Hand-over note: visit to a membrane-switch plant

Their automation team wants a benchtop Cartesian pressing rig, and will build it itself for one test line: two a year. An operator now presses the keys by finger, so forces vary and life tests tie someone up. The rig must work one row of keys, once or over and over until stopped.

**Work**
- Sheets up to A3 (420 x 297 mm), usually 1 mm thick; some panels reach 8 mm. The printed faces scratch easily.
- Seven keys to a row, 52 mm apart, centred on the sheet's long side. Rows start 15 mm inside the long edges. The sheet may be turned round.
- 2.5 to 5 N on each key, set key by key.
- Each key is held for 0.5 s. A row takes 8 s at most, from start until the sheet is free again.
- One row is run for a whole batch. A setter may change rows by hand.
- Allow for 0.5 kg of heavier pressing tools later.

**Place**
- A clean, dry room. Bench space is 700 mm wide, 800 deep and 600 high, moving parts included, button boxes beside it. One person carries it: 20 kg at most.
- Air at 5 bar in a 6 mm tube; a 24 V adapter with a 5.5 x 2.1 barrel plug, 6 W.
- Buttons are their stock 22 mm type, IEC 60947-5-1.

**Safety**
- They want it open, without guards. So it travels at 200 mm/s over the sheet and 50 mm/s up and down, and in normal work pushes on nobody with more than 80 N.
- A latching red button stops all drive. Releasing it starts nothing. A raised head stays up when the supply fails.

Their workshop has lathes, mills, saws, a welding bay, printers and a small paint booth. Local firms do sheet metal, castings, moulding, gears, plating, springs and circuit boards, and the usual catalogues deliver automation parts.

---

## What the sheet and the clock ask for

Seven keys at 52 mm span 312 mm. At 5 N each they push back with 35 N. An A3 sheet is 297 deep, but it may be turned round, so the head need reach little more than half of it. It must also park behind the sheet for loading.

I set the travel at 350 mm, with the pads 105 to 455 mm behind the frame's front. The sheet's rear edge lies at 330, so the reach is 225 mm in front of it. There and back takes 2 x 350 / 200 = 3.5 s, and a 40 mm lift 2 x 40 / 50 = 1.6 s. With the hold, a row takes 5.6 s.

| Choice | Taken | Alternative, and why it loses |
|---|---|---|
| Seven keys | seven pads at once | One pad on a sideways axis: 5.1 s of travel and lift, 7 x 0.5 s of holding and 6 x 52 / 200 s of steps make 10.2 s |
| Traverse drive | rodless air cylinder | Rod cylinder in line behind the parked head: 455 + 350 = 805 mm before its caps. Stepper: a common size, held at 1.5 A and 3 V in two phases, takes 9 W |
| Choice of row | stop bar clamped by hand | A positioning axis: the row changes once a batch |
| End of the downstroke | screws landing on the side rails | The piston's end: depth would follow the sag of the shafts |

## An open frame with the drive overhead

The frame is 600 x 560 x 430 mm, of 20 mm slotted profile. Six bent hangers under the top rails carry two 10 mm shafts, 410 apart, with the cylinder between them. The bed stays free from the front.

Carriage and head weigh about 4 kg, or 20 N on each shaft. At mid-span, with free ends, a shaft sags 20 x 512³ / (48 x 205,000 x 491) = 0.56 mm. That is why the depth screws land on the side rails.

## Crossing the sheet with 39 N

A 10 mm bore at 5 bar gives 78.5 mm² x 0.5 = 39 N. Starting 4 kg at 1 m/s² takes 4 N, plus seal friction. The magnetic coupling holds 54 N. Four sleeves let the slider push the crossbar without carrying it. The housed ball bushes are rated 588 N each.

Each stop bar carries a shock absorber. It takes ½ x 4 x 0.2² = 0.08 J of motion and 39 N x 8 mm = 0.31 J of thrust: 49 N on average, and far below its 3.5 J. The switches ride on the carriage and sense the stop bars, so moving a bar needs no wiring.

## Pressing down without crushing a hand

A 16 mm cylinder with an 8 mm rod pulls 151 mm² x 0.5 = 75 N. The head weighs 23 N, or 28 N with the extra tools. Lowered at 5 bar it would press with 100 + 23 = 123 N, above the 80 N limit. A regulator locked at 2 bar makes it 40 + 23 = 63 N. The pads take at most 45 N of this, and the rest sits on the depth screws.

The cylinder stands 30 mm right of centre, so that its screws clear the slider. Its rod extension floats in the upper bar, and two lift rods, 520 apart, do the guiding. An end lock holds the raised piston without air.

## Seven forces, set by seven knobs

Each spring gives 1.5 N/mm and is fitted 1 mm short. On a 1 mm sheet the pad rises 3 mm: 4 x 1.5 + 0.4 N of weight = 6.4 N. A turn of the M4 knob draws the pad up 0.7 mm and takes off 1 N, down to 1.9 N. Drawn up 4 mm, the pad is parked clear.

One guide pin runs in a polymer bush. The other, in a 4.2 mm hole, only stops rotation, so an error of pitch cannot bind them. For thick panels the depth screws come out up to 10 mm.

## A bed that neither scratches nor weighs

The bed is 6 mm aluminium, 2.8 kg. In steel it would weigh 8.1 kg and take the rig from about 15 kg past 20. A polished stainless facing, 420 wide, gives one smooth surface. Its rear lip is bent down 15°, so that lowered pads moving forward ride up instead of hitting an edge. Smaller sheets lie in a cut card that brings their keys under the pads.

## Made for two a year

Nothing justifies a mould or die. Most shapes come from stock lengths, sheet blanks and short machining jobs.

| Pieces | Material | Process |
|---|---|---|
| Posts, rails, bearers | 6063-T6 profile | saw; posts tapped, side and rear rails counterbored |
| Crossbar, upper bar, pad bar | 6061-T6 | saw flat bar, machine holes, anodise |
| Bed plate, stop bars | 6061-T6 | laser, drill, tap, anodise |
| Side stop, manifold | 6061-T6 | saw, drill; manifold also milled and tapped |
| Hangers, facing, loom mast, stop discs | stainless 304 | laser; all but the discs bent |
| Guide shafts, lift rods | hardened shaft steel | face and tap |
| Pillars, legs, rod extension, lock sleeves | stainless 303 | turn |
| Sheet stops, bed supports | acetal | mill |
| Stop feet, pad blocks | 6061-T6 | mill, anodise |
| Pad rubbers; springs | NBR; stainless 304 | cut; coil |
| Cover | acrylic | laser |
| Valve shelf; start box | 5052-H32; DC01 | laser, bend; box powder coated |
| Stop box | PA12 | nylon powder printing |
| Sequencer board | FR4 | etch and place |

Holes close to a bend are drilled after bending. Cylinders, ball bushes, shock absorbers, valves, fittings, sensors, buttons and fasteners are bought.

## Air, current and the red button

Air enters a manifold at the back and passes a soft-start and dump valve. A relief valve opens at 5.5 bar. The traverse valve fills both ends of its cylinder at rest, so each stroke starts against a full chamber.

The red button cuts the coil rail, and the dump valve vents both cylinders. A self-holding relay needs the green button before anything moves again. Coils, sensors and board draw 0.17 + 0.03 + 0.01 = 0.21 A, or 5 W.

Tubes and leads run in wrapped looms along the rails. One slack arch reaches the carriage, where a clip on a mast takes its pull. No lead goes to the head. Each kind of lead has its own plug.

## Building and servicing it

1. Join the base and posts; fit valves, board, manifold, bed and cover.
2. Build the head, each sleeve jammed under its knob before its pad goes on.
3. Join head, carriage, shafts, stop bars and cylinder, and hang them in the top frame.
4. Bolt the top onto the posts, square the pads to the sheet stops, then take the cover off to wire and tube.

Stop-bar screws are reached from below. The traverse throttles stay outside the cover.

## Check against the brief

| Target | Verdict |
|---|---|
| A3, rows from 15 mm inside | met: 10 to 225 mm from the rear edge, then turn the sheet |
| Panels to 8 mm | met: depth screws out 7 mm, and the cylinder's lower switch moved with them |
| No scratches | polished facing and rubber pads; to be tested |
| 2.5 to 5 N a key | met by calculation: 1.9 to 6.4 N; measure each pad |
| 8 s a row | 5.6 s at the set speeds; to be timed |
| 200 and 50 mm/s | set by throttles; to be tested |
| 0.5 kg extra | met: 75 N lifts 28 N |
| 700 x 800 x 600 mm | about 630 x 700 x 515; the moving arch is to be tested |
| 20 kg | about 15 kg, estimated; to be weighed |
| 80 N | met for steady pushing: 39 N across, 75 - 23 = 52 N up, 63 N down or 68 N with the extra tools; not yet for impact: 4 kg at 200 mm/s on a held hand, taken as a spring of 75 N/mm, peaks at about 0.2 x √(4 x 75,000) = 110 N, so pad the moving bars until a test shows less than 80 N |
| Air, 24 V, 6 W, 22 mm buttons | met: 6 mm inlet, 5.5 x 2.1 socket, 5 W, holes of 22.5 and 22.7 mm |
| Stop, restart, raised head | met by the circuit, and by the end lock for a fully raised head; one caught part-way sinks under its own 23 N, so ask the buyer whether it may, or add a rod lock; to be tried on each rig |
| Repeated running | chosen by the start box's toggle; wear to be tested, over a number of presses the buyer has yet to name |

Weak spots still open:
- A failed regulator raises the downward push to 123 N, or 128 N with the extra tools. A relief valve in the lowering line, opening by 2.5 bar, would hold it to 50 + 28 = 78 N.
- The lift bushes are short. If the pads hit an obstacle with the head down, each sees about 39 x 0.3 / 2 = 6 N m, against some 1.4 N m allowed. Longer bushes, chosen for that moment, must go in before release. Inspect rods and bushes after such a crash.
- At the front row the slack arch reaches about 90 mm ahead of the frame. If it swings out of the bench space when tested, shorten it.
- The start button's cord lies loose over the right side rail behind the rows, where a lowered head pushed back by hand meets it. It must run outside the rail, like the stop button's.

design.py (build123d, millimetres) builds the pieces and their assembly, and ends with product, the parts list, where each made piece names the folder of its shop programs. Its other words: bodies: what moves as one, the first standing still; joins: how the copies of a body hold; joints: a tree, each at 0 in the pose drawn; holds_by: the pair that keeps a setting, or hand, or load; stops: copies that meet at the end of a range; followers: pushed along until they touch; springs: their two ends; cables: drawn only; order: each copy with the way it comes from, and how far; show: about six seconds of the product at work; beside: lies by the product; yearly: how many are made in a year; spec: the ratings, loads, sizes and flows of such a product; drives: what moves each axis; tools: tool points with their payload. Part 1 of 3:

FILE: design.py
"""Benchtop Cartesian pressing rig for membrane switches.

A rodless air cylinder moves a carriage along two shafts under the top rails. A second cylinder on the carriage
lowers a head, whose seven sprung pads work one row of keys on the sheet that lies on the polished bed, once or, for a
life test, over and over. The front stop bar is clamped where that row lies; at the rear one the head parks for loading.
"""

import math

from build123d import *


RIGHT, BACK, UP = Vector(1, 0, 0), Vector(0, 1, 0), Vector(0, 0, 1)
SIDES = (-1, 1)
STANDING = (Align.CENTER, Align.CENTER, Align.MIN)
HANGING = (Align.CENTER, Align.CENTER, Align.MAX)

# Threads and fasteners
G18 = 9.728  # ISO 228 G1/8
PITCH = {3: 0.5, 4: 0.7, 5: 0.8, 6: 1, 8: 1.25, G18: 0.907}
TAP_DRILL = {3: 2.5, 4: 3.3, 5: 4.2, 6: 5, 8: 6.8, G18: 8.8}
CLEAR = {3: 3.4, 4: 4.5, 5: 5.5, 10: 10.5}
CAP_HEAD = {3: (5.5, 3, 2.5), 4: (7, 4, 3), 5: (8.5, 5, 4)}  # ISO 4762: diameter, height, key
BUTTON_HEAD = {3: (5.7, 1.65, 2), 4: (7.6, 2.2, 2.5), 5: (9.5, 2.75, 3)}  # ISO 7380
SUNK_HEAD = 8.96  # ISO 10642 M4
WASHER, LOCK_WASHER = (9, 4.3, 0.8), (7.6, 4.1, 0.9)  # M4 to ISO 7089 and DIN 127: outside, bore, thickness
WASHER_M6 = (12, 6.4, 1.6)
LEAD_IN = 0.5

# Frame: profile 20, slot 6
WIDTH, DEPTH, HEIGHT = 600, 560, 430
PROFILE, PROFILE_R, CORE = 20, 1, 4.2
SLOT, LIP, SLOT_DEEP, SLOT_WIDE, SLOT_FLOOR = 6.2, 1.6, 6, 12, 5.8
HALF = PROFILE / 2
POST_L, SIDE_L, CROSS_L = HEIGHT - 2 * PROFILE, DEPTH - PROFILE, WIDTH - 2 * PROFILE
POST_X, REAR_Y, TOP_Z = WIDTH / 2 - HALF, DEPTH - HALF, HEIGHT - HALF
POST_THREAD, POST_SINK = 14, 8.8
MIDDLE_Y = 350  # rail under the bed's rear edge
BEARER_X, BEARER_Y = 220, 5
BEARER_L = DEPTH - 2 * BEARER_Y
CAP_T = 3
BRACKET_W, BRACKET_T, BRACKET_RIB = 17, 3, 2.5

# Bed and cover
BED_W, BED_D, BED_T, BED_R, BED_SINK = 470, 365, 6, 3, 9.8
FACING_W, FACING_T = 420, 1  # as wide as an A3 sheet; the bed's screws stay open beside it
RAMP_W, RAMP_OUT, RAMP_L, RAMP_ANGLE = 350, 2, 10, 15  # the facing's rear lip, which lowered pads ride up
BED_Y, BED_Z = BEARER_Y + BED_D / 2, 2 * PROFILE
BED_TOP = BED_Z + BED_T + FACING_T
BED_HOLES = [(s * BEARER_X, y) for s in SIDES for y in (-140, 0, 140)]
SHEET_STOP, SHEET_STOP_SINK = (30, 20, 12), 4.5
SHEET_STOP_X, SHEET_STOP_Y = 185, 340
SUPPORT, SUPPORT_SINK, SUPPORT_X = (40, 14, PROFILE), 9, 18
BLOCK_PITCH, BLOCK_BORE = 16, 8
SHEET_STOP_HOLES = [(s * SHEET_STOP_X + k * BLOCK_PITCH / 2, SHEET_STOP_Y - BED_Y) for s in SIDES for k in SIDES]
# A sheet lies against the side stop and the rear blocks; a small one lies in a card that is cut to bring its keys under the pads
SIDE_STOP, SIDE_STOP_Y = (20, 250, 3), 190  # stands 2 above the facing, in the bed's left rim
SIDE_STOP_AT = (-(FACING_W + SIDE_STOP[0]) / 2, SIDE_STOP_Y - BED_Y)
SIDE_STOP_HOLES = [(0, k * 100) for k in SIDES]
COVER_W, COVER_D, COVER_T, COVER_R, COVER_Y, COVER_HOLE = 556, 164, 4, 12, 458, 5
COVER_NOTCH_W, COVER_NOTCH_D = RAMP_W + 8, 8  # room for the ramp
COVER_HOLES = [(s * BEARER_X, k * 62) for s in SIDES for k in SIDES]

# Traverse
SHAFT_D, SHAFT_X, SHAFT_Z = 10, 205, 365
SHAFT_THREAD = 14
HANGER_W, HANGER_T, HANGER_H, HANGER_PITCH = 40, 4, 58, 24
HANGER_DROP = HEIGHT - PROFILE - SHAFT_Z
SHAFT_Y = PROFILE + HANGER_T
SHAFT_L = DEPTH - 2 * SHAFT_Y
TRAVEL = 350
RODLESS_BORE, RODLESS_TUBE, RODLESS_CAP, RODLESS_CAP_L, RODLESS_NOSE = 10, 12, 15, 12, 10
SLIDER, SLIDER_L = 25, 38
SLIDER_HOLES = [(s * 8, k * 15) for s in SIDES for k in SIDES]
DRIVER, DRIVER_HOLE = (6, 3.2, 8), 6.6  # sleeves on the slider push the crossbar, but leave its weight to the shafts
HOUSING_W, HOUSING_L, HOUSING_H, HOUSING_WING, HOUSING_AXIS = 40, 68, 26, 21, 13
HOUSING_HOLES = [(s * 14, k * 23) for s in SIDES for k in SIDES]
BUSH_D, BUSH_L, FLANGE_D, FLANGE_T, FLANGE_PCD, FLANGE_SINK = 19, 29, 40, 6, 29, 4.1
BUSH_SEAT = 19.2  # leaves room to line the flanged bushes up on their rods
FLANGE_HOLES = [(s * FLANGE_PCD / 2 * math.cos(math.pi / 4), k * FLANGE_PCD / 2 * math.sin(math.pi / 4)) for s in SIDES for k in SIDES]
STOP_BAR_L, STOP_BAR_T, STOP_BAR_Y, STOP_BAR_HOLE = 444, 10, 55, 10.2
STOP_BAR_EYES = [(s * SHAFT_X, (SHAFT_D - STOP_BAR_HOLE) / 2) for s in SIDES]  # the screws press the shafts to the top of these
STOP_BAR_ABOVE, STOP_BAR_BELOW, STOP_LUG_W, STOP_LUG_BELOW, STOP_NOTCH, STOP_BAR_R = 9, 14, 80, 32, 19, 2
STOP_DROP = 17
# A damper takes 0.08 J of motion and 0.31 J of thrust over its stroke: 49 N on average, which slows the carriage by 2.5 m/s2
DAMPER_L, DAMPER_STROKE, DAMPER_ROD, DAMPER_GUIDE, BUFFER_D, BUFFER_T = 42, 8, 2.5, 10, 6.4, 3

# Carriage
HEAD_Y = 435
CROSSBAR = (560, 60, 8)
CROSSBAR_TOP = SHAFT_Z - HOUSING_AXIS
CROSSBAR_Z = CROSSBAR_TOP - CROSSBAR[2]
STOP_REACH = (DEPTH - TRAVEL - CROSSBAR[1]) / 2 - STOP_BAR_Y - STOP_BAR_T
THROTTLE_HOLES = [(54, 0), (-82, 0)]
SWITCH, SWITCH_GAP, SWITCH_XS = (8, 40, 8), 2, (82, 70)  # they ride on the crossbar, and find the stop bars wherever these are set
SWITCH_Y = CROSSBAR[1] / 2 + STOP_REACH - SWITCH_GAP
SWITCH_HOLES = [(0, 14), (0, 34)]
SWITCH_THREADS = [(x, k * (SWITCH_Y - y)) for x, k in zip(SWITCH_XS, SIDES) for _, y in SWITCH_HOLES]
MAST_X, MAST_W, MAST_H, MAST_FOOT, MAST_T = -42, 36, 64, 24, 4
MAST_HOLES = [(-15, k * 10) for k in SIDES]
CLIP_W, CLIP_T, CLIP_REACH, CLIP_Y, CLIP_Z = 10, 1.2, 13, 8, 56
CLIP_BORE = 10  # squeezes the arch's wrap, so that its pull stays off the leads and fittings

# Lift
LIFT, LIFT_X, ROD_X = 40, 30, 260
CYLINDER, CYLINDER_L, CYLINDER_CAP, CYLINDER_BORE, CYLINDER_STROKE = 29, 75, 12, 16, 45
END_LOCK_D, END_LOCK_L = 10, 8  # its sprung bolt catches the raised piston; air on the lowering port draws it back
CYLINDER_HOLES = [(s * 9, k * 9) for s in SIDES for k in SIDES]
GROOVE_W, GROOVE_DEEP, REED_L = 5, 4.5, 22
PISTON_ROD, ROD_OUT = 8, 4.5
PISTON_L = CYLINDER_L - 2 * CYLINDER_CAP - CYLINDER_STROKE
UPPER_BAR, UPPER_Z, ROD_SEAT, ROD_SEAT_D = (560, 40, 10), 225, 2, 10.1
UPPER_TOP = UPPER_Z + UPPER_BAR[2]
DISC_SPARE = 1  # the depth screws land first
ROD_TOP = CROSSBAR_TOP + FLANGE_T + LIFT + DISC_SPARE
ROD_L = ROD_TOP - UPPER_TOP + ROD_SEAT
DISC_D, DISC_T = 28, 4
PISTON_TIP = CROSSBAR_Z - CYLINDER_L - ROD_OUT
EXTENSION_L, EXTENSION_HOLE, EXTENSION_HOLE_Z = PISTON_TIP - UPPER_Z, 3, -12
THRUST_D, THRUST_T, END_PLAY, DRIVE_HOLE = 12, 3, 0.4, 9  # the upper bar floats between collar and washer, so the piston rod takes no side load
THRUST_Z = UPPER_BAR[2] + END_PLAY - EXTENSION_L
EXTENSION_ENDS = {4: (8, 3, 1.6), 6: (10, 4.6, 2)}  # thread: length, relief diameter, relief width

# Head
PILLAR_D, PILLAR_L, PILLAR_PITCH, PILLAR_Y, PILLAR_THREAD = 8, 80, 136, 14, 12
PILLAR_HOLES = [(n * PILLAR_PITCH, k * PILLAR_Y) for n in (-2, -1, 1, 2) for k in SIDES]
PAD_BAR = (600, 40, 12)
PAD_BAR_TOP = UPPER_Z - PILLAR_L
PAD_BAR_Z = PAD_BAR_TOP - PAD_BAR[2]
LEG_X, LEG_L = 292, 45
LEG_HOLES = [(s * LEG_X, k * PILLAR_Y) for s in SIDES for k in SIDES]
FOOT = (16, 40, 10)
FOOT_Z = PAD_BAR_Z - LEG_L - FOOT[2]
DEPTH_SCREW_L, DEPTH_CAP_D, DEPTH_CAP_T = 35, 12, 4  # they end the stroke on the side rails, and screw out 10 further for thick work
DEPTH_SCREW_AT = (POST_X - LEG_X, 0)
PADS, PAD_PITCH, PAD_Z, FLOAT, PAD_RAISE = 7, 52, 85, 8, 4
PAD_XS = [(n - (PADS - 1) / 2) * PAD_PITCH for n in range(PADS)]
PAD, PAD_SOLE, PAD_RIB, PAD_R, RUBBER_T = (20, 26, 14), 6, 10, 2, 3
NOSE_D, NOSE_TIP, NOSE_H, NOSE_HOLE = 10, 7.8, 5, 10.4  # reaches a flush key, and peels off for flat work
PAD_TOP = PAD_Z + NOSE_H + PAD[2]
PIN_D, PIN_L, PIN_Y, PIN_HOLE = 3.98, 52, 8.5, 3.95  # 4 f7, pressed in by 0.02 to 0.04
DRY_BUSH_D, DRY_BUSH_BORE, DRY_BUSH_L = 5.5, 4.04, 8  # 4 E10 as fitted: the front pin runs with 0.03 to 0.09 of play
STEADY_HOLE = 4.2  # the rear pin only keeps the pad from turning, so that no error of pitch binds the two
# 1.5 N/mm. On a 1 mm sheet a pad gives 6.4 N, and 1 N less for each turn of its knob, down to 1.9 N; screwed right up it is parked
SPRING_D, SPRING_WIRE, SPRING_COILS, SPRING_FREE = 10, 1, 8, 22
SLEEVE_AF, SLEEVE_SEAT, SLEEVE_D, SLEEVE_NECK, SLEEVE_HOLE, SLEEVE_THREAD, SLEEVE_BORE = 10, 4, 7.6, 6, 6.4, 10, 4.2
SLEEVE_Z = PAD_TOP + PAD_RAISE
SLEEVE_L, SLEEVE_SHOULDER = PAD_BAR_TOP - SLEEVE_Z, PAD_BAR_Z - FLOAT - SLEEVE_Z
SPRING_Z = SLEEVE_Z + SLEEVE_SEAT
SPRING_L = PAD_BAR_Z - SPRING_Z
KNOB_D, KNOB_H, KNOB_COLLAR_D, KNOB_COLLAR_H, KNOB_SCREW = 18, 9, 10, 3, 50

# Air and electrics; the shelf and all on it lie under the cover
PORT_DEEP, FITTING_THREAD, FITTING_H = 4.5, 3.5, 16
ELBOW = (5, 4, 8, 12, 18)  # thread, tube, hexagon, height of the tube's axis, reach
THROTTLE, THROTTLE_H = (5, 4, 10, 18, 18), 25.2
REGULATOR = (5, 4, 10, 26, 18)
INLET = (G18, 6, 13, 13, 21)
MANIFOLD, MANIFOLD_X, MANIFOLD_Z = (100, 65, 20), 135, 2
GALLERY_Z, DROP_BORE = 28, 6
MANIFOLD_HOLES = [(s * 35, HALF - MANIFOLD_Z) for s in SIDES]
OUTLET_XS, RELIEF_X, INLET_X, PIPE_THREAD = (10, -15), -34, 28, 8
DUMP, DUMP_AT, DUMP_SINK, DUMP_THREAD, DUMP_BORE = (48, 44, 24), (12, 36), 6, 9, 4  # on the manifold's back
DUMP_HOLES = [(s * 16, -s * 17) for s in SIDES]
FEED_Z = 46
DUMP_PORTS = [(INLET_X - DUMP_AT[0], FEED_Z - DUMP_AT[1]), (-16, GALLERY_Z - DUMP_AT[1])]  # from the inlet, and to the gallery
SHELF_W, SHELF_D, SHELF_H, SHELF_T, SHELF_Z = 350, 135, 18, 2, 2
SHELF_SCREW_XS = (-120, 0, 120)
SOCKET_X, SOCKET_Z, SOCKET_HOLE, SOCKET_TAB, SOCKET_TAB_H = -158, 27, 8.4, 34, 36
VENT_TAB_X, VENT_TAB, BULKHEAD_HEAD, BULKHEAD_L = -32, 48, 6, 14
VENT_XS = [VENT_TAB_X + s * 12 for s in SIDES]
SHELF_TABS = [(SOCKET_X, SOCKET_TAB), (VENT_TAB_X, VENT_TAB)]
VALVE, COIL_L, VALVE_XS, VALVE_Y = (46, 22, 15), 27, (115, 0), -75
VALVE_HOLES, VALVE_OUTLET, VALVE_EXHAUST = [(s * 18, 5) for s in SIDES], 8, 15
CLINCH_HOLE, STANDOFF_L = 4.2, 6
PROP_L, PROPS = 35, [(s * 60, -108) for s in SIDES]  # the cover settles on these under a hand
BOARD, BOARD_X, BOARD_Y, BOARD_R, BOARD_HOLE = (70, 108, 1.6), -132, -77, 2, 3.2
BOARD_HOLES = [(s * 30, k * 49) for s in SIDES for k in (-1, 0, 1)]
PLUG_PITCH, PLUG_W = {"XH": 2.5, "PH": 2}, {"XH": 5.8, "PH": 4.5}  # JST XH and PH
HEADER_H, PLUG_H = {"XH": 7, "PH": 6}, {"XH": 9.8, "PH": 8}
PLUG_X, PLUG_STEP = 28, 12.5
# Each kind of lead differs from the others in series or pole count, and fits only headers of its own kind
COIL_PLUG, SENSOR_PLUG, SUPPLY_PLUG, STOP_PLUG, START_PLUG = ("XH", 2), ("XH", 3), ("XH", 4), ("PH", 2), ("PH", 3)
CONNECTORS = {COIL_PLUG: "Two-pole connector", SENSOR_PLUG: "Three-pole connector", SUPPLY_PLUG: "Four-pole connector",
              STOP_PLUG: "Small two-pole connector", START_PLUG: "Small three-pole connector"}
PLUG_ROWS = {-1: [("supply", SUPPLY_PLUG), ("rear", SENSOR_PLUG), ("up", SENSOR_PLUG), ("down", SENSOR_PLUG), ("front", SENSOR_PLUG)],
             1: [("stop", STOP_PLUG), ("start", START_PLUG), ("dump", COIL_PLUG), ("forward", COIL_PLUG), ("back", COIL_PLUG), ("lower", COIL_PLUG)]}
PLUGS = {name: (s * PLUG_X, n * PLUG_STEP, kind) for s, row in PLUG_ROWS.items() for n, (name, kind) in zip((3, 2, 1, -1, -2, -3), row)}
LOOM_D, THIN_LOOM_D, ARCH_D = 16, 8, 11
WRAP_PITCH, WRAP_RIB = 16, 2
COUPLER_D, COUPLER_L, COUPLER_COLLAR, COUPLER_Y, COUPLER_Z = 9.5, 26, 3, 260, 450
TUBE_D, LEAD_D, CORD_D, CORE_D = 4, 2.5, 5, 1.4
TIE_W, TIE_T = 3.6, 1.2

# Button boxes
BOX, BOX_H, BOX_T, BOX_AT = 80, 53, 1.5, (357, 18, 0)
BOX_TAB, BOX_TAB_Z, BOX_SCREW_Y, BOX_SCREW_Z, BOX_GAP = 14, (5, 49), 32, 28, 0.3
BUTTON_HOLE, GLAND_HOLE, TOGGLE_HOLE, BLANK_HOLE = 22.5, 12.4, 6.4, 13  # IEC 60947-5-1 D22; M12; M6
START_AT, TOGGLE_AT, BLANK_AT, START_GLAND_AT = (-17, -4), (20, 3), (23, 35), (15, 20)
MUSHROOM_D, COLLAR_D, COLLAR_H, BUTTON_H, BUTTON_TRAVEL, NECK_L = 40, 29.5, 12, 28, 4, 12
CASE, CASE_LID, CASE_WALL, CASE_R = (50, 66, 32), 10, 2.5, 5
CASE_AT, CASE_TURN, CASE_GLAND_Z, CASE_SINK = (351, 240, 0), -15, 16, 7
CASE_HOLES = [(s * (CASE[0] / 2 - CASE_R), k * (CASE[1] / 2 - CASE_R)) for s in SIDES for k in SIDES]


def place(point, z=UP, x=None):
    """The place of a piece or feature: its origin, and the ways that its z and x point."""
    return Plane(origin=point, z_dir=z, x_dir=x or (BACK if abs(Vector(z).X) > 0.9 else RIGHT)).location


def level(points, z):
    return [(x, y, z) for x, y in points]


def above(points, z):
    return [place(point) for point in level(points, z)]


def below(points, z):
    return [place(point, -UP) for point in level(points, z)]


def drilled_depth(size, thread):
    return thread + round(4 * PITCH[size])


def tapped_hole(size, thread):
    """A blind thread with its core hole, at the current locations."""
    Hole(size / 2, thread)
    Hole(TAP_DRILL[size] / 2, drilled_depth(size, thread))


def hexagon(flats, z, height, mode=Mode.ADD):
    with BuildSketch(Plane.XY.offset(z)) as outline:
        RegularPolygon(flats / 2, 6, major_radius=False)
    extrude(outline.sketch, amount=height, mode=mode)


# ---------------------------------------------------------------- frame


def profile_section():
    knee = HALF - SLOT_DEEP + (SLOT_WIDE - SLOT_FLOOR) / 2
    flank = [(SLOT_FLOOR / 2, HALF - SLOT_DEEP), (SLOT_WIDE / 2, knee), (SLOT_WIDE / 2, HALF - LIP), (SLOT / 2, HALF - LIP), (SLOT / 2, HALF)]
    with BuildSketch() as section:
        RectangleRounded(PROFILE, PROFILE, PROFILE_R)
        with PolarLocations(0, 4):
            Polygon(*flank, *[(-x, y) for x, y in reversed(flank)], align=None, mode=Mode.SUBTRACT)
        Circle(CORE / 2, mode=Mode.SUBTRACT)
    return section.sketch


def rail(length, posts=()):
    """A length of profile, counterbored where a post is bolted to it."""
    with BuildPart() as part:
        extrude(profile_section(), amount=length)
        for z in posts:
            with Locations(place((HALF, 0, z), RIGHT)):
                CounterBoreHole(CLEAR[5] / 2, POST_SINK / 2, SLOT_DEEP)
    return part.part


def make_post():
    with BuildPart() as post:
        extrude(profile_section(), amount=POST_L)
        with Locations(place((0, 0, 0), -UP), place((0, 0, POST_L))):
            Hole(5 / 2, POST_THREAD)
    return post.part


def make_side_rail():
    return rail(SIDE_L, [HALF])


def make_rear_rail():
    return rail(WIDTH, [HALF, WIDTH - HALF])


def make_cross_rail():
    return rail(CROSS_L)


def make_bearer():
    return rail(BEARER_L)


def make_end_cap():
    with BuildPart() as cap:
        with BuildSketch():
            RectangleRounded(PROFILE, PROFILE, PROFILE_R)
        extrude(amount=CAP_T)
        chamfer(cap.edges().group_by(Axis.Z)[-1], LEAD_IN)
        Cylinder(CORE / 2 + 0.04, 5, align=HANGING)
        chamfer(cap.edges().group_by(Axis.Z)[0], LEAD_IN)
        with PolarLocations(CORE / 2 + 0.3, 6):
            Cylinder(0.8, 5, align=HANGING, mode=Mode.SUBTRACT)  # leaves six ribs, moulded 4.6 across and drawn crushed
    return cap.part


def make_angle_bracket():
    with BuildPart() as bracket:
        with BuildSketch():
            Polygon((0, 0), (PROFILE, 0), (PROFILE, BRACKET_T), (BRACKET_T, PROFILE), (0, PROFILE), align=None)
        extrude(amount=BRACKET_W / 2, both=True)
        with Locations((BRACKET_T, BRACKET_T)):
            Box(PROFILE, PROFILE, BRACKET_W - 2 * BRACKET_RIB, align=(Align.MIN, Align.MIN, Align.CENTER), mode=Mode.SUBTRACT)
        with Locations(place((HALF, BRACKET_T, 0), BACK), place((BRACKET_T, HALF, 0), RIGHT)):
            Hole(CLEAR[4] / 2, BRACKET_T)
    return bracket.part


# ---------------------------------------------------------------- bed


def make_bed_plate():
    with BuildPart() as plate:
        with BuildSketch():
            RectangleRounded(BED_W, BED_D, BED_R)
        extrude(amount=BED_T)
        with Locations(*level(BED_HOLES, BED_T)):
            CounterSinkHole(CLEAR[4] / 2, BED_SINK / 2, counter_sink_angle=90)
        with Locations(*SHEET_STOP_HOLES):
            Hole(4 / 2)
        with Locations(SIDE_STOP_AT), Locations(*SIDE_STOP_HOLES):
            Hole(4 / 2)
    return plate.part


def facing_outline(lip):
    """The flat face, with a lip so long at its rear edge."""
    with BuildSketch() as outline:
        RectangleRounded(FACING_W, BED_D, BED_R)
        with Locations((0, BED_D / 2)):
            Rectangle(RAMP_W, lip, align=(Align.CENTER, Align.MIN))
        with Locations(*SHEET_STOP_HOLES):
            Circle(CLEAR[4] / 2, mode=Mode.SUBTRACT)
    return outline.sketch


def make_facing():
    with BuildPart() as facing:
        extrude(facing_outline(RAMP_OUT), amount=FACING_T)
        revolve(facing.faces().sort_by(Axis.Y)[-1], Axis((0, BED_D / 2 + RAMP_OUT, -FACING_T), -RIGHT), RAMP_ANGLE)
        extrude(facing.faces().sort_by(Axis.Y)[-1], amount=RAMP_L)
    return facing.part


def make_side_stop():
    with BuildPart() as strip:
        Box(*SIDE_STOP, align=STANDING)
        with Locations(*SIDE_STOP_HOLES):
            Hole(CLEAR[4] / 2)
    return strip.part


def make_cover():
    with BuildPart() as cover:
        with BuildSketch():
            RectangleRounded(COVER_W, COVER_D, COVER_R)
            with Locations((0, -COVER_D / 2)):
                RectangleRounded(COVER_NOTCH_W, 2 * COVER_NOTCH_D, BED_R, mode=Mode.SUBTRACT)
            with Locations(*COVER_HOLES):
                Circle(COVER_HOLE / 2, mode=Mode.SUBTRACT)
        extrude(amount=COVER_T)
    return cover.part


def screwed_block(size, sink):
    with BuildPart() as block:
        with BuildSketch():
            RectangleRounded(size[0], size[1], PAD_R)
        extrude(amount=size[2])
        with Locations((0, 0, size[2])), GridLocations(BLOCK_PITCH, 0, 2, 1):
            CounterBoreHole(CLEAR[4] / 2, BLOCK_BORE / 2, sink)
    return block.part


def make_sheet_stop():
    return screwed_block(SHEET_STOP, SHEET_STOP_SINK)


def make_bed_support():
    return screwed_block(SUPPORT, SUPPORT_SINK)


# ---------------------------------------------------------------- traverse


def hanger(hole):
    """A bent angle: its foot lies under the rail's slot at the origin, and its leg hangs just inside the rail's inner face."""
    outside = HALF + HANGER_T
    with BuildPart() as part:
        with BuildSketch(Plane.YZ) as side:
            Polygon((-HALF, 0), (-HALF, -HANGER_T), (HALF, -HANGER_T), (HALF, -HANGER_H), (outside, -HANGER_H), (outside, 0), align=None)
            fillet(side.vertices().sort_by_distance((outside, 0))[0], 2 * HANGER_T)
            fillet(side.vertices().sort_by_distance((HALF, -HANGER_T))[0], HANGER_T)
        extrude(amount=HANGER_W / 2, both=True)
        with GridLocations(HANGER_PITCH, 0, 2, 1):
            Hole(CLEAR[4] / 2)
        with Locations(place((0, HALF, -HANGER_DROP), -BACK)):
            Hole(hole / 2)
    return part.part


def make_shaft_hanger():
    return hanger(CLEAR[5])


def make_cylinder_hanger():
    return hanger(CLEAR[10])


def tapped_rod(diameter, length, size, thread):
    with BuildPart() as rod:
        Cylinder(diameter / 2, length, align=STANDING)
        chamfer(rod.edges().filter_by(GeomType.CIRCLE), LEAD_IN)
        with Locations(place((0, 0, 0), -UP), place((0, 0, length))):
            tapped_hole(size, thread)
    return rod.part


def make_guide_shaft():
    return tapped_rod(SHAFT_D, SHAFT_L, 5, SHAFT_THREAD)


def stop_bar_outline():
    """The shafts' axes lie on y = 0; the notch passes the cylinder's tube."""
    with BuildSketch() as outline:
        with Locations((0, STOP_BAR_ABOVE)):
            Rectangle(STOP_BAR_L, STOP_BAR_ABOVE + STOP_BAR_BELOW, align=(Align.CENTER, Align.MAX))
            Rectangle(STOP_LUG_W, STOP_BAR_ABOVE + STOP_LUG_BELOW, align=(Align.CENTER, Align.MAX))
        fillet(outline.vertices(), STOP_BAR_R)
        with Locations((0, STOP_BAR_ABOVE)):
            SlotCenterToCenter(2 * STOP_BAR_ABOVE, STOP_NOTCH, rotation=90, mode=Mode.SUBTRACT)
    return outline.sketch


def make_stop_bar():
    with BuildPart() as bar:
        extrude(stop_bar_outline(), amount=STOP_BAR_T)
        with Locations(*STOP_BAR_EYES):
            Hole(STOP_BAR_HOLE / 2)
        with Locations((0, -STOP_DROP)):
            Hole(8 / 2)  # M8 x 1 for the damper
        with Locations(*[place((s * SHAFT_X, -STOP_BAR_BELOW, STOP_BAR_T / 2), -BACK) for s in SIDES]):
            Hole(5 / 2, STOP_BAR_BELOW)
    return bar.part


def make_crossbar():
    with BuildPart() as bar:
        Box(*CROSSBAR, align=STANDING)
        with GridLocations(2 * ROD_X, 0, 2, 1):
            Hole(BUSH_SEAT / 2)  # pilots of the LMF10 bushes
            with Locations(*FLANGE_HOLES):
                Hole(4 / 2)
        with GridLocations(2 * SHAFT_X, 0, 2, 1), Locations(*HOUSING_HOLES):
            Hole(CLEAR[5] / 2)
        with Locations(*SLIDER_HOLES):
            Hole(DRIVER_HOLE / 2)
        with Locations((LIFT_X, 0)), Locations(*CYLINDER_HOLES):
            Hole(CLEAR[4] / 2)
        with Locations(*THROTTLE_HOLES):
            Hole(5 / 2)  # M5 air passages
        with Locations((MAST_X, 0)), Locations(*MAST_HOLES):
            Hole(4 / 2)
        with Locations(*SWITCH_THREADS):
            Hole(3 / 2)
    return bar.part


def make_loom_mast():
    with BuildPart() as mast:
        with BuildSketch(Plane.XZ) as side:
            Polygon((0, 0), (0, MAST_H), (-MAST_T, MAST_H), (-MAST_T, MAST_T), (-MAST_FOOT, MAST_T), (-MAST_FOOT, 0), align=None)
            fillet(side.vertices().sort_by_distance((0, 0))[0], 2 * MAST_T)
            fillet(side.vertices().sort_by_distance((-MAST_T, MAST_T))[0], MAST_T)
        extrude(amount=MAST_W / 2, both=True)
        with Locations(*MAST_HOLES):
            Hole(CLEAR[4] / 2)
        with Locations(place((0, CLIP_Y, CLIP_Z), RIGHT)):
            Hole(4 / 2)
    return mast.part


RODLESS_PORTS = [place((RODLESS_CAP / 2, 0, z), RIGHT) for z in (RODLESS_CAP_L / 2, SHAFT_L - RODLESS_CAP_L / 2)]


def make_rodless_cylinder():
    """Along z from the front shoulder; the ports face +x."""
    caps = [(0, 0, RODLESS_CAP_L / 2), (0, 0, SHAFT_L - RODLESS_CAP_L / 2)]
    with BuildPart() as cylinder:
        with Locations(*caps):
            Box(RODLESS_CAP, RODLESS_CAP, RODLESS_CAP_L)
        chamfer(cylinder.edges().filter_by(Axis.Z), 2)
        with Locations((0, 0, SHAFT_L / 2)):
            Cylinder(RODLESS_TUBE / 2, SHAFT_L)
            Cylinder(10 / 2, SHAFT_L + 2 * RODLESS_NOSE)
            Cylinder(RODLESS_BORE / 2, SHAFT_L - 2 * RODLESS_CAP_L, mode=Mode.SUBTRACT)
        with Locations(*RODLESS_PORTS):
            Hole(5 / 2, PORT_DEEP)
    return cylinder.part


def make_rodless_slider():
    with BuildPart() as slider:
        Box(SLIDER, SLIDER_L, SLIDER, align=STANDING)
        chamfer(slider.edges().filter_by(Axis.Y), 1.5)
        with Locations(place((0, 0, SLIDER / 2), BACK)):
            Hole(RODLESS_TUBE / 2 + 0.05)
        with Locations(*SLIDER_HOLES):
            Hole(3 / 2, 6)
    return slider.part


def make_bush_housing():
    half = [(HOUSING_W / 2, 0), (HOUSING_W / 2, HOUSING_WING), (8.5, HOUSING_WING), (6.5, HOUSING_H)]
    with BuildPart() as housing:
        with BuildSketch(Plane.XZ):
            Polygon(*half, *[(-x, z) for x, z in reversed(half)], align=None)
            with Locations((0, HOUSING_AXIS)):
                Circle(BUSH_D / 2 - 0.7, mode=Mode.SUBTRACT)  # the retaining rings' bore
        extrude(amount=HOUSING_L / 2, both=True)
        with Locations(place((0, 0, HOUSING_AXIS), BACK)):
            Hole(BUSH_D / 2, HOUSING_L / 2 - 1)
        with Locations(*HOUSING_HOLES):
            Hole(4.3 / 2)
            Hole(5 / 2, 12)
    return housing.part


def make_long_ball_bush():
    with BuildPart() as bush:
        with BuildSketch(Plane.XZ), Locations((0, HOUSING_AXIS)):
            Circle(BUSH_D / 2)
            Circle(SHAFT_D / 2 + 0.02, mode=Mode.SUBTRACT)
        extrude(amount=HOUSING_L / 2 - 1, both=True)
    return bush.part


def make_damper():
    with BuildPart() as damper:
        Cylinder(8 / 2, DAMPER_L, align=STANDING)
        chamfer(damper.edges().filter_by(GeomType.CIRCLE), LEAD_IN)
        hexagon(4, DAMPER_L, -4, Mode.SUBTRACT)
        Hole(DAMPER_ROD / 2 + 0.02, DAMPER_GUIDE + DAMPER_STROKE + 1)
    return damper.part


def make_damper_plunger():
    """Run out. Pressed home, its button seats on the damper's face, which is the end stop."""
    with BuildPart() as plunger:
        with Locations((0, 0, -DAMPER_STROKE)):
            Cylinder(BUFFER_D / 2, BUFFER_T, align=HANGING)
            Cylinder(DAMPER_ROD / 2, DAMPER_STROKE + DAMPER_GUIDE, align=STANDING)
        fillet(plunger.edges().group_by(Axis.Z)[0], 1)
    return plunger.part


def make_proximity_switch():
    """Its sensing face lies on y = 0, and its lead leaves at +y."""
    with BuildPart() as switch:
        Box(*SWITCH, align=(Align.CENTER, Align.MIN, Align.MIN))
        chamfer(switch.edges().filter_by(Axis.Y), LEAD_IN)
        with Locations(*SWITCH_HOLES):
            Hole(3.2 / 2)
    return switch.part


# ---------------------------------------------------------------- lift


CYLINDER_PORTS = [place((CYLINDER / 2, 0, z), RIGHT, way) for z, way in ((CYLINDER_CAP / 2, -BACK), (CYLINDER_L - CYLINDER_CAP / 2, BACK - UP))]


def make_lift_cylinder():
    """The rear face lies on z = 0, and the ports face +x."""
    barrel = CYLINDER_L - 2 * CYLINDER_CAP
    with BuildPart() as body:
        for z, side, height in ((0, CYLINDER, CYLINDER_CAP), (CYLINDER_CAP, CYLINDER - 0.6, barrel), (CYLINDER_CAP + barrel, CYLINDER, CYLINDER_CAP)):
            with BuildSketch(Plane.XY.offset(z)):
                RectangleRounded(side, side, 3)
            extrude(amount=height)
        with BuildSketch(Plane.XY.offset(CYLINDER_CAP)):
            Circle(CYLINDER_BORE / 2)
            with PolarLocations(CYLINDER / 2, 3, 90, 270):
                Rectangle(2 * GROOVE_DEEP, GROOVE_W)
        extrude(amount=barrel, mode=Mode.SUBTRACT)
        with Locations((-CYLINDER / 2, 0)):
            Box(2 * GROOVE_DEEP, GROOVE_W, CYLINDER_L, align=STANDING, mode=Mode.SUBTRACT)  # the switches' groove runs on through both caps
        with Locations(place((0, -CYLINDER / 2, CYLINDER_CAP / 2), -BACK)):
            Cylinder(END_LOCK_D / 2, END_LOCK_L, align=STANDING)
        with Locations(*CYLINDER_HOLES):
            Hole(TAP_DRILL[4] / 2)
            Hole(4 / 2, 10)
        with Locations((0, 0, CYLINDER_L)):
            Hole(PISTON_ROD / 2 + 0.05, CYLINDER_CAP)
        with Locations(*CYLINDER_PORTS):
            Hole(5 / 2, PORT_DEEP)
    return body.part


def make_lift_piston():
    tip = CYLINDER_L + ROD_OUT
    with BuildPart() as piston:
        with Locations((0, 0, CYLINDER_CAP)):
            Cylinder(CYLINDER_BORE / 2 - 0.05, PISTON_L, align=STANDING)
            Cylinder(PISTON_ROD / 2, tip - CYLINDER_CAP, align=STANDING)
        with Locations((0, 0, tip)):
            Hole(4 / 2, 10)
            with GridLocations(PISTON_ROD, 0, 2, 1):
                Box(1, PISTON_ROD, ROD_OUT - 1, align=HANGING, mode=Mode.SUBTRACT)  # spanner flats
    return piston.part


def make_reed_switch():
    with BuildPart() as switch:
        Box(REED_L, GROOVE_W, GROOVE_DEEP, align=STANDING)
        chamfer(switch.edges().group_by(Axis.Z)[-1], LEAD_IN)
    return switch.part


def make_rod_extension():
    """Its M4 end goes into the piston rod above z = 0. Under the upper bar, a nut draws a washer against the M6 end's shoulder."""
    with BuildPart() as rod:
        Cylinder(PISTON_ROD / 2, EXTENSION_L, align=HANGING)
        with Locations((0, 0, THRUST_Z)):
            Cylinder(THRUST_D / 2, THRUST_T, align=STANDING)
        for size, shoulder in ((4, place((0, 0, 0))), (6, place((0, 0, -EXTENSION_L), -UP))):
            length, relief, width = EXTENSION_ENDS[size]
            with Locations(shoulder):
                Cylinder(relief / 2, width, align=STANDING)
                with Locations((0, 0, width)):
                    Cylinder(size / 2, length - width, align=STANDING)
        chamfer(rod.edges().group_by(Axis.Z)[0] + rod.edges().group_by(Axis.Z)[-1], LEAD_IN)
        with Locations(place((0, 0, EXTENSION_HOLE_Z), RIGHT)):
            Hole(EXTENSION_HOLE / 2)  # for a tommy bar
    return rod.part


def make_flanged_ball_bush():
    with BuildPart() as bush:
        Cylinder(FLANGE_D / 2, FLANGE_T, align=STANDING)
        Cylinder(BUSH_D / 2, BUSH_L - FLANGE_T, align=HANGING)
        chamfer(bush.edges().group_by(Axis.Z)[0], LEAD_IN)
        Hole(SHAFT_D / 2 + 0.02)
        with Locations(*level(FLANGE_HOLES, FLANGE_T)):
            CounterBoreHole(CLEAR[4] / 2, 7.5 / 2, FLANGE_SINK)
    return bush.part


def make_lift_rod():
    return tapped_rod(SHAFT_D, ROD_L, 5, SHAFT_THREAD)


def make_stop_disc():
    with BuildPart() as disc:
        Cylinder(DISC_D / 2, DISC_T, align=STANDING)
        Hole(CLEAR[5] / 2)
    return disc.part


# ---------------------------------------------------------------- head


def make_upper_bar():
    with BuildPart() as bar:
        Box(*UPPER_BAR, align=STANDING)
        with Locations(*PILLAR_HOLES):
            Hole(CLEAR[4] / 2)
        with Locations((0, 0, UPPER_BAR[2])), GridLocations(2 * ROD_X, 0, 2, 1):
            CounterBoreHole(CLEAR[5] / 2, ROD_SEAT_D / 2, ROD_SEAT)
        with Locations((LIFT_X, 0)):
            Hole(DRIVE_HOLE / 2)
    return bar.part


def make_pad_bar():
    with BuildPart() as bar:
        Box(*PAD_BAR, align=STANDING)
        with Locations(*PILLAR_HOLES, *LEG_HOLES):
            Hole(CLEAR[4] / 2)
        with GridLocations(PAD_PITCH, 0, PADS, 1):
            Hole(SLEEVE_HOLE / 2)
            with Locations((0, -PIN_Y)):
                Hole(DRY_BUSH_D / 2)  # H7 seats of the ISO 3547 bushes
            with Locations((0, PIN_Y)):
                Hole(STEADY_HOLE / 2)
    return bar.part


def make_pillar():
    return tapped_rod(PILLAR_D, PILLAR_L, 4, PILLAR_THREAD)


def make_leg():
    return tapped_rod(PILLAR_D, LEG_L, 4, PILLAR_THREAD)


def make_stop_foot():
    with BuildPart() as foot:
        with BuildSketch():
            RectangleRounded(FOOT[0], FOOT[1], PAD_R)
        extrude(amount=FOOT[2])
        with GridLocations(0, 2 * PILLAR_Y, 1, 2):
            Hole(CLEAR[4] / 2)
        with Locations(DEPTH_SCREW_AT):
            Hole(5 / 2)
    return foot.part


def make_depth_screw():
    with BuildPart() as screw:
        Cylinder(5 / 2, DEPTH_SCREW_L, align=STANDING)
        chamfer(screw.edges().group_by(Axis.Z)[-1], LEAD_IN)
        hexagon(2.5, DEPTH_SCREW_L, -3, Mode.SUBTRACT)
        Cone(4 / 2, 3 / 2, DEPTH_CAP_T / 2, align=HANGING)  # the cap is moulded over this dovetail
    return screw.part


def make_depth_cap():
    screw = make_depth_screw()
    with BuildPart() as cap:
        Cylinder(DEPTH_CAP_D / 2, DEPTH_CAP_T, align=HANGING)
        chamfer(cap.edges().filter_by(GeomType.CIRCLE), LEAD_IN)
        add(screw, mode=Mode.SUBTRACT)
    return cap.part


def make_pad_block():
    with BuildPart() as block:
        with BuildSketch():
            RectangleRounded(PAD[0], PAD[1], PAD_R)
        extrude(amount=PAD_SOLE)
        with BuildSketch():
            RectangleRounded(PAD_RIB, PAD[1], PAD_R)
        extrude(amount=PAD[2])
        Hole(4 / 2)
        with GridLocations(0, 2 * PIN_Y, 1, 2):
            Hole(PIN_HOLE / 2)
    return block.part


def make_pad_rubber():
    with BuildPart() as rubber:
        with BuildSketch():
            RectangleRounded(PAD[0], PAD[1], PAD_R)
            Circle(NOSE_HOLE / 2, mode=Mode.SUBTRACT)
        extrude(amount=RUBBER_T)
    return rubber.part


def make_pad_nose():
    with BuildPart() as nose:
        Cone(NOSE_TIP / 2, NOSE_D / 2, NOSE_H, align=HANGING)
        fillet(nose.edges().group_by(Axis.Z)[0], 1.5)
    return nose.part


def make_lock_sleeve():
    """Seats the spring, and its shoulder ends the float. A socket from below jams it under the knob, once, before the pad goes on."""
    with BuildPart() as sleeve:
        hexagon(SLEEVE_AF, 0, SLEEVE_SEAT)
        Cylinder(SLEEVE_D / 2, SLEEVE_SHOULDER, align=STANDING)
        Cylinder(SLEEVE_NECK / 2, SLEEVE_L, align=STANDING)
        with Locations((0, 0, SLEEVE_L)):
            CounterBoreHole(4 / 2, SLEEVE_BORE / 2, SLEEVE_L - SLEEVE_THREAD)
    return sleeve.part


def tube(outside, inside, length):
    with BuildPart() as part:
        Cylinder(outside / 2, length, align=STANDING)
        Hole(inside / 2)
    return part.part


def make_pad_spring():
    return tube(SPRING_D, SPRING_D - 2 * SPRING_WIRE, SPRING_L)


def make_dry_bush():
    return tube(DRY_BUSH_D, DRY_BUSH_BORE, DRY_BUSH_L)


def make_guide_pin():
    with BuildPart() as pin:
        Cylinder(PIN_D / 2, PIN_L, align=STANDING)
        chamfer(pin.edges().filter_by(GeomType.CIRCLE), 0.4)
    return pin.part


def make_thumb_screw():
    """Draws its pad up toward the spring's seat. The spring's friction and a nylon patch in the pad's thread keep the setting."""
    with BuildPart() as screw:
        with Locations((0, 0, KNOB_COLLAR_H)):
            Cylinder(KNOB_D / 2, KNOB_H, align=STANDING)
        chamfer(screw.edges().filter_by(GeomType.CIRCLE), 1.5)
        with PolarLocations(KNOB_D / 2 + 0.4, 14):
            Hole(1.1)  # finger flutes
        Cylinder(KNOB_COLLAR_D / 2, KNOB_COLLAR_H, align=STANDING)
        Cylinder(4 / 2, KNOB_SCREW, align=HANGING)
        chamfer(screw.edges().group_by(Axis.Z)[0], LEAD_IN)
    return screw.part


# ---------------------------------------------------------------- air


def make_manifold():
    """Its foot lies on y = 0, and the face that is screwed to the rear rail on z = 0."""
    length, height, thick = MANIFOLD
    with BuildPart() as block:
        Box(*MANIFOLD, align=(Align.CENTER, Align.MIN, Align.MAX))
        with Locations(*MANIFOLD_HOLES):
            Hole(CLEAR[4] / 2)
        with Locations(*[place((s * length / 2, GALLERY_Z, -thick / 2), RIGHT * s) for s in SIDES]):
            CounterBoreHole(TAP_DRILL[G18] / 2, G18 / 2, PIPE_THREAD, length / 2)  # gallery
        for x, end in ((RELIEF_X, GALLERY_Z), (INLET_X, FEED_Z - DUMP_BORE)):
            with Locations(place((x, height, -thick / 2), BACK)):
                tapped_hole(G18, PIPE_THREAD)
                Hole(DROP_BORE / 2, height - end)
        with Locations(*[(x, GALLERY_Z) for x in OUTLET_XS]):
            Hole(5 / 2, thick / 2)
        with Locations((*DUMP_AT, -thick)):
            with Locations(*below(DUMP_PORTS, 0)):
                Hole(DUMP_BORE / 2, thick / 2)
            with Locations(*below(DUMP_HOLES, 0)):
                tapped_hole(4, DUMP_THREAD)
    return block.part


DUMP_VENT = place((0, 0, -DUMP[2]), -UP)


def make_dump_valve():
    """Its flange, with captive seals, lies on z = 0."""
    with BuildPart() as body:
        Box(*DUMP, align=HANGING)
        fillet(body.edges().filter_by(Axis.Z), 2)
        with Locations(*below(DUMP_HOLES, -DUMP[2])):
            CounterBoreHole(CLEAR[4] / 2, 7.5 / 2, DUMP_SINK)
        with Locations(*DUMP_PORTS):
            Hole(DUMP_BORE / 2, DUMP[2] / 2)
        with BuildSketch(Plane.XY.offset(-DUMP[2] / 2)):  # drawn open, without its spool
            SlotCenterPoint((Vector(DUMP_PORTS[0]) + Vector(DUMP_PORTS[1])) / 2, DUMP_PORTS[0], DROP_BORE)
        extrude(amount=DUMP_BORE, mode=Mode.SUBTRACT)
        with Locations(DUMP_VENT):
            Hole(5 / 2, PORT_DEEP)
    return body.part


def make_valve_shelf():
    """The origin is the middle of its lower rear edge."""
    with BuildPart() as shelf:
        with BuildSketch(Plane.YZ) as side:
            Polygon((0, 0), (0, SHELF_H), (-SHELF_T, SHELF_H), (-SHELF_T, SHELF_T), (-SHELF_D, SHELF_T), (-SHELF_D, 0), align=None)
            fillet(side.vertices().sort_by_distance((0, 0))[0], 2 * SHELF_T)
            fillet(side.vertices().sort_by_distance((-SHELF_T, SHELF_T))[0], SHELF_T)
        extrude(amount=SHELF_W / 2, both=True)
        for x, width in SHELF_TABS:
            with Locations((x, -SHELF_T / 2, SHELF_H)):
                Box(width, SHELF_T, SOCKET_TAB_H - SHELF_H, align=STANDING)
        with Locations(*[place((x, 0, SOCKET_Z), BACK) for x in (SOCKET_X, *VENT_XS)]):
            Hole(SOCKET_HOLE / 2, SHELF_T)
        with Locations(*[place((x, 0, HALF - SHELF_Z), BACK) for x in SHELF_SCREW_XS]):
            Hole(CLEAR[4] / 2, SHELF_T)
        with Locations(*[(x, VALVE_Y) for x in VALVE_XS]), Locations(*VALVE_HOLES):
            Hole(3 / 2)
        with Locations(*PROPS):
            Hole(3 / 2)
        with Locations((BOARD_X, BOARD_Y)), Locations(*BOARD_HOLES):
            Hole(CLINCH_HOLE / 2)
    return shelf.part


def valve_port(x, side):
    """Outlets lie on side 1; supply and exhausts on side -1."""
    return place((x, side * VALVE[1] / 2, VALVE[2] / 2), BACK * side)


VALVE_TUBES = [valve_port(0, -1), *[valve_port(s * VALVE_OUTLET, 1) for s in SIDES]]
VALVE_VENTS = [valve_port(s * VALVE_EXHAUST, -1) for s in SIDES]


def make_valve_body():
    with BuildPart() as body:
        Box(*VALVE, align=STANDING)
        fillet(body.edges().filter_by(Axis.X), 1)
        with Locations(*VALVE_HOLES):
            Hole(3.3 / 2)
        with Locations(*VALVE_TUBES, *VALVE_VENTS):
            Hole(5 / 2, PORT_DEEP)
    return body.part


def make_valve_coil():
    with BuildPart() as coil:
        Box(COIL_L, VALVE[1] - 2, VALVE[2] - 1)
        chamfer(coil.edges().filter_by(Axis.X), 1)
        with Locations((0, VALVE[1] / 2, 0)):
            Box(10, 12, 8)  # keyed plug
    return coil.part


def stud(thread, flats, height):
    """The threaded end and hexagon of a fitting, which seats on z = 0."""
    Cylinder(thread / 2, FITTING_THREAD if thread == 5 else 6, align=HANGING)
    hexagon(flats, 0, height)


def make_straight_fitting():
    with BuildPart() as fitting:
        stud(5, 8, 5)
        Cylinder(7.8 / 2, FITTING_H, align=STANDING)
        with Locations((0, 0, FITTING_H)):
            CounterBoreHole(2.5 / 2, 4.2 / 2, 12)
    return fitting.part


def elbow(thread, bore, flats, height, reach):
    """A push-in elbow, whose tube goes in from +x."""
    radius = bore / 2 + 3.2
    with BuildPart() as part:
        stud(thread, flats, 4)
        with Locations((0, 0, 4)):
            Cylinder(radius + 0.4, height + radius - 2, align=STANDING)
        chamfer(part.edges().group_by(Axis.Z)[-1], 1)
        with Locations(place((0, 0, height), RIGHT)):
            Cylinder(radius, reach, align=STANDING)
            Cylinder(bore / 2 + 0.1, reach, align=STANDING, mode=Mode.SUBTRACT)
        Hole(bore / 2 - 0.8, height)
    return part.part


def make_elbow_fitting():
    return elbow(*ELBOW)


def make_inlet_elbow():
    return elbow(*INLET)


def make_throttle_body():
    with BuildPart() as body:
        add(elbow(*THROTTLE))
        with Locations((0, 0, THROTTLE_H)):
            Hole(4 / 2, 5)
    return body.part


def make_throttle_collar():
    with BuildPart() as collar:
        Cylinder(12 / 2, 3, align=STANDING)
        chamfer(collar.edges().group_by(Axis.Z)[-1], LEAD_IN)
        Hole(4.2 / 2)
    return collar.part


def make_throttle_needle():
    with BuildPart() as needle:
        hexagon(8, 0, 3)  # lock nut
        Cylinder(4 / 2, 8, align=STANDING)
        Cylinder(4 / 2, 4, align=HANGING)
        with Locations((0, 0, 8)):
            Cylinder(9 / 2, 8, align=STANDING)
        chamfer(needle.edges().group_by(Axis.Z)[-1], LEAD_IN)
    return needle.part


def make_exhaust_throttle():
    with BuildPart() as throttle:
        stud(5, 8, 4)
        Cylinder(7 / 2, 11, align=STANDING)
        Cylinder(3 / 2, 16, align=STANDING)
    return throttle.part


def make_silencer():
    with BuildPart() as silencer:
        stud(5, 8, 4)
        Cylinder(7 / 2, 10, align=STANDING)
        chamfer(silencer.edges().group_by(Axis.Z)[-1], 1)
    return silencer.part

def make_bulkhead_fitting():
    """Its head seats on z = 0, and its tube goes in from below."""
    with BuildPart() as fitting:
        hexagon(12, 0, BULKHEAD_HEAD)
        Cylinder(8 / 2, BULKHEAD_L, align=HANGING)
        chamfer(fitting.edges().group_by(Axis.Z)[0], LEAD_IN)
        with Locations((0, 0, BULKHEAD_HEAD)):
            CounterBoreHole(2.5 / 2, 5 / 2, PORT_DEEP)
        with Locations(place((0, 0, -BULKHEAD_L), -UP)):
            Hole(4.2 / 2, 12)
    return fitting.part


def make_tube_coupler():
    with BuildPart() as coupler:
        Cylinder(COUPLER_D / 2, COUPLER_L, align=STANDING)
        with Locations(place((0, 0, 0), -UP), place((0, 0, COUPLER_L))):
            Cone(COUPLER_D / 2 - 1.5, COUPLER_D / 2, COUPLER_COLLAR, align=STANDING)  # release collars
        Hole(4.2 / 2)
    return coupler.part


def make_regulator():
    with BuildPart() as regulator:
        add(elbow(*REGULATOR))
        top = regulator.part.bounding_box().max.Z
        hexagon(8, top, 2)  # lock nut of the setting screw
        with Locations((0, 0, top)):
            Cylinder(4 / 2, 5, align=STANDING)
    return regulator.part


def make_relief_valve():
    with BuildPart() as valve:
        stud(G18, 17, 9)
        Cylinder(16 / 2, 18, align=STANDING)
        chamfer(valve.edges().group_by(Axis.Z)[-1], 2)
        with Locations(place((0, 0, 12.5), BACK)):
            Hole(4 / 2)  # vent
    return valve.part


def make_screw_plug():
    with BuildPart() as plug:
        Cylinder(G18 / 2, 6, align=HANGING)
        Cylinder(14 / 2, 3, align=STANDING)
        hexagon(5, 3, -4, Mode.SUBTRACT)
    return plug.part


# ---------------------------------------------------------------- electrics


def make_sequencer_board():
    with BuildPart() as board:
        with BuildSketch():
            RectangleRounded(BOARD[0], BOARD[1], BOARD_R)
            with Locations(*BOARD_HOLES):
                Circle(BOARD_HOLE / 2, mode=Mode.SUBTRACT)
        extrude(amount=BOARD[2])
    return board.part


def make_connector(series, poles):
    """A header with its plug in it."""
    width, length = PLUG_W[series], (poles + 1) * PLUG_PITCH[series]
    with BuildPart() as connector:
        Box(width, length, HEADER_H[series], align=STANDING)
        Box(width - 1.6, length - 1.6, PLUG_H[series], align=STANDING)
        with Locations((width / 2, 0, HEADER_H[series])):
            Box(1.6, 1.5, 8, mode=Mode.SUBTRACT)  # key slot
    return connector.part


def make_supply_socket():
    with BuildPart() as socket:
        Cylinder(11 / 2, 2, align=STANDING)
        Cylinder(8 / 2, 12, align=HANGING)
        Hole(5.7 / 2, 8)  # takes a 5.5 x 2.1 barrel plug
        Cylinder(2 / 2, 8, align=HANGING)
    return socket.part


def make_loom_clip():
    """A P-clip, which lies on z = 0 with its screw at the origin and the loom along y."""
    radius = CLIP_BORE / 2
    with BuildPart() as clip:
        with BuildSketch(Plane.XZ):
            with Locations((-CLIP_REACH, 0)):
                Rectangle(CLIP_REACH + 5, 2 * CLIP_T, align=Align.MIN)
            with Locations((-CLIP_REACH, radius + CLIP_T)):
                Circle(radius + CLIP_T)
                Circle(radius, mode=Mode.SUBTRACT)
        extrude(amount=CLIP_W / 2, both=True)
        Hole(4.4 / 2)
    return clip.part


def beside_rail(loom):
    """From a profile's axis to that of the loom which is tied to it."""
    return HALF + loom / 2 + 1


def make_cable_tie(loom):
    """Drawn tight round a profile along z and a loom on its +x side."""
    with BuildSketch() as bundle:
        RectangleRounded(PROFILE, PROFILE, PROFILE_R)
        with Locations((beside_rail(loom), 0)):
            Circle(loom / 2 + 0.5)
        Polygon((HALF - PROFILE_R, -HALF), (beside_rail(loom), -loom / 2 - 0.5), (beside_rail(loom), loom / 2 + 0.5), (HALF - PROFILE_R, HALF), align=None)
    with BuildPart() as tie:
        with BuildSketch():
            offset(bundle.sketch, TIE_T)
            with Locations((-HALF - 2.3, 0)):
                Rectangle(4.6, 6.4)  # ratchet head
            add(bundle.sketch, mode=Mode.SUBTRACT)
        extrude(amount=TIE_W / 2, both=True)
    return tie.part


# ---------------------------------------------------------------- button boxes


def channel_section(plane, height):
    """A bent U of the start box, whose back lies on the plane's x axis."""
    with BuildSketch(plane) as section:
        RectangleRounded(BOX, 2 * BOX, 2 * BOX_T, align=(Align.CENTER, Align.MIN))
        with Locations((0, BOX_T)):
            RectangleRounded(BOX - 2 * BOX_T, 2 * BOX, BOX_T, align=(Align.CENTER, Align.MIN), mode=Mode.SUBTRACT)
        Rectangle(2 * BOX, 2 * height, mode=Mode.INTERSECT)
    return section.sketch


def make_start_box_base():
    inner, flat = BOX - 2 * BOX_T, BOX - 6 * BOX_T
    with BuildPart() as base:
        extrude(channel_section(Plane.YZ, BOX_H - BOX_T - BOX_GAP), amount=flat / 2, both=True)
        with BuildSketch(Plane.XY.offset(BOX_TAB_Z[0])):  # four tabs, bent in from the walls
            RectangleRounded(inner, BOX, 2 * BOX_T)
            RectangleRounded(inner - 2 * BOX_T, inner, BOX_T, mode=Mode.SUBTRACT)
            Rectangle(BOX, BOX - 2 * BOX_TAB, mode=Mode.SUBTRACT)
        extrude(amount=BOX_TAB_Z[1] - BOX_TAB_Z[0])
        with Locations(*[place((0, k * BOX_SCREW_Y, BOX_SCREW_Z), RIGHT) for k in SIDES]):
            Hole(CLINCH_HOLE / 2)
        with Locations(place((BLANK_AT[0], -BOX / 2, BLANK_AT[1]), -BACK)):
            Hole(BLANK_HOLE / 2, BOX_T)
        with Locations(place((START_GLAND_AT[0], BOX / 2, START_GLAND_AT[1]), BACK)):
            Hole(GLAND_HOLE / 2, BOX_T)
    return base.part


def make_start_box_lid():
    """Its top face lies on z = 0."""
    with BuildPart() as lid:
        extrude(channel_section(Plane(place((0, 0, 0), BACK)), BOX_H - BOX_GAP), amount=BOX / 2, both=True)
        with Locations(START_AT):
            Hole(BUTTON_HOLE / 2)
        with Locations(TOGGLE_AT):
            Hole(TOGGLE_HOLE / 2)
        with Locations(*[place((0, k * BOX_SCREW_Y, BOX_SCREW_Z - BOX_H), RIGHT) for k in SIDES]):
            Hole(CLEAR[3] / 2)
    return lid.part


def case_room(z, inset=0):
    """The room in the stop box, between its four screw columns."""
    wall = CASE_WALL + inset
    with BuildSketch(Plane.XY.offset(z)) as room:
        Rectangle(CASE[0] - 2 * wall, CASE[1] - 2 * wall)
        with GridLocations(CASE[0], CASE[1], 2, 2):
            RectangleRounded(4 * CASE_R + 2 * inset, 4 * CASE_R + 2 * inset, CASE_R + inset, mode=Mode.SUBTRACT)
    return room.sketch


def make_stop_box_base():
    with BuildPart() as base:
        with BuildSketch():
            RectangleRounded(CASE[0], CASE[1], CASE_R)
        extrude(amount=CASE[2])
        chamfer(base.edges().group_by(Axis.Z)[0], LEAD_IN)
        extrude(case_room(CASE_WALL), amount=CASE[2], mode=Mode.SUBTRACT)
        with Locations(*level(CASE_HOLES, CASE[2])):
            Hole(2.3 / 2, 12)
        with Locations(place((0, CASE[1] / 2, CASE_GLAND_Z), BACK)):
            Hole(GLAND_HOLE / 2 + 0.1, CASE_WALL)
        for face, radius in ((place((0, -CASE[1] / 2, 19), -BACK), 10), (place((CASE[0] / 2, 16, 16), RIGHT), 5)):
            with BuildSketch(Plane(face)):  # knock-outs
                Circle(radius)
                Circle(radius - 1.5, mode=Mode.SUBTRACT)
            extrude(amount=-1, mode=Mode.SUBTRACT)
    return base.part


def make_stop_box_lid():
    with BuildPart() as lid:
        with BuildSketch():
            RectangleRounded(CASE[0], CASE[1], CASE_R)
        extrude(amount=CASE_LID)
        fillet(lid.edges().group_by(Axis.Z)[-1], 1)
        extrude(case_room(0, 0.3), amount=-2)  # the lip that locates it
        extrude(case_room(-2, 1.5), amount=2 + CASE_LID - CASE_WALL, mode=Mode.SUBTRACT)
        Hole(BUTTON_HOLE / 2 + 0.1)
        with Locations(*level(CASE_HOLES, CASE_LID)):
            CounterBoreHole(CLEAR[3] / 2, 6.4 / 2, CASE_SINK)
    return lid.part


def make_button_body():
    with BuildPart() as body:
        Cylinder(COLLAR_D / 2, COLLAR_H, align=STANDING)
        chamfer(body.edges().group_by(Axis.Z)[-1], 1)
        Cylinder(22 / 2, NECK_L, align=HANGING)
        with Locations((0, 0, COLLAR_H)):
            Hole(22.1 / 2, COLLAR_H - 1)
    return body.part


def make_mushroom():
    rim = COLLAR_H + BUTTON_TRAVEL + 2
    with BuildPart() as head:
        with BuildSketch(Plane.XZ):
            with BuildLine():
                Polyline((0, BUTTON_H), (0, BUTTON_TRAVEL + 1), (11, BUTTON_TRAVEL + 1), (11, rim - 2), (MUSHROOM_D / 2, rim), (MUSHROOM_D / 2, rim + 5))
                TangentArc((0, BUTTON_H), (MUSHROOM_D / 2, rim + 5), tangent=(1, 0))
            make_face()
        revolve(axis=Axis.Z)
        fillet(head.edges().filter_by(GeomType.CIRCLE).filter_by(Plane.XY).sort_by(Axis.Z)[-1], 2)
    return head.part


def make_button_ring():
    return tube(28, 22, 5)


def make_contact_block():
    with BuildPart() as block:
        Box(26, 28, 18, align=HANGING)
        chamfer(block.edges().filter_by(Axis.Z), 2)
        with Locations((0, 0, -18)), GridLocations(12, 18, 2, 2):
            Hole(6 / 2, 3)  # terminal screws
    return block.part


def make_toggle_switch():
    """Its case seats behind the panel on z = 0."""
    with BuildPart() as switch:
        Box(13.2, 7.9, 9.7, align=HANGING)
        Cylinder(6 / 2, 7, align=STANDING)
        with Locations(Location((0, 0, 6), (0, -8, 0))):
            Cone(1, 1.5, 7, align=STANDING)
    return switch.part
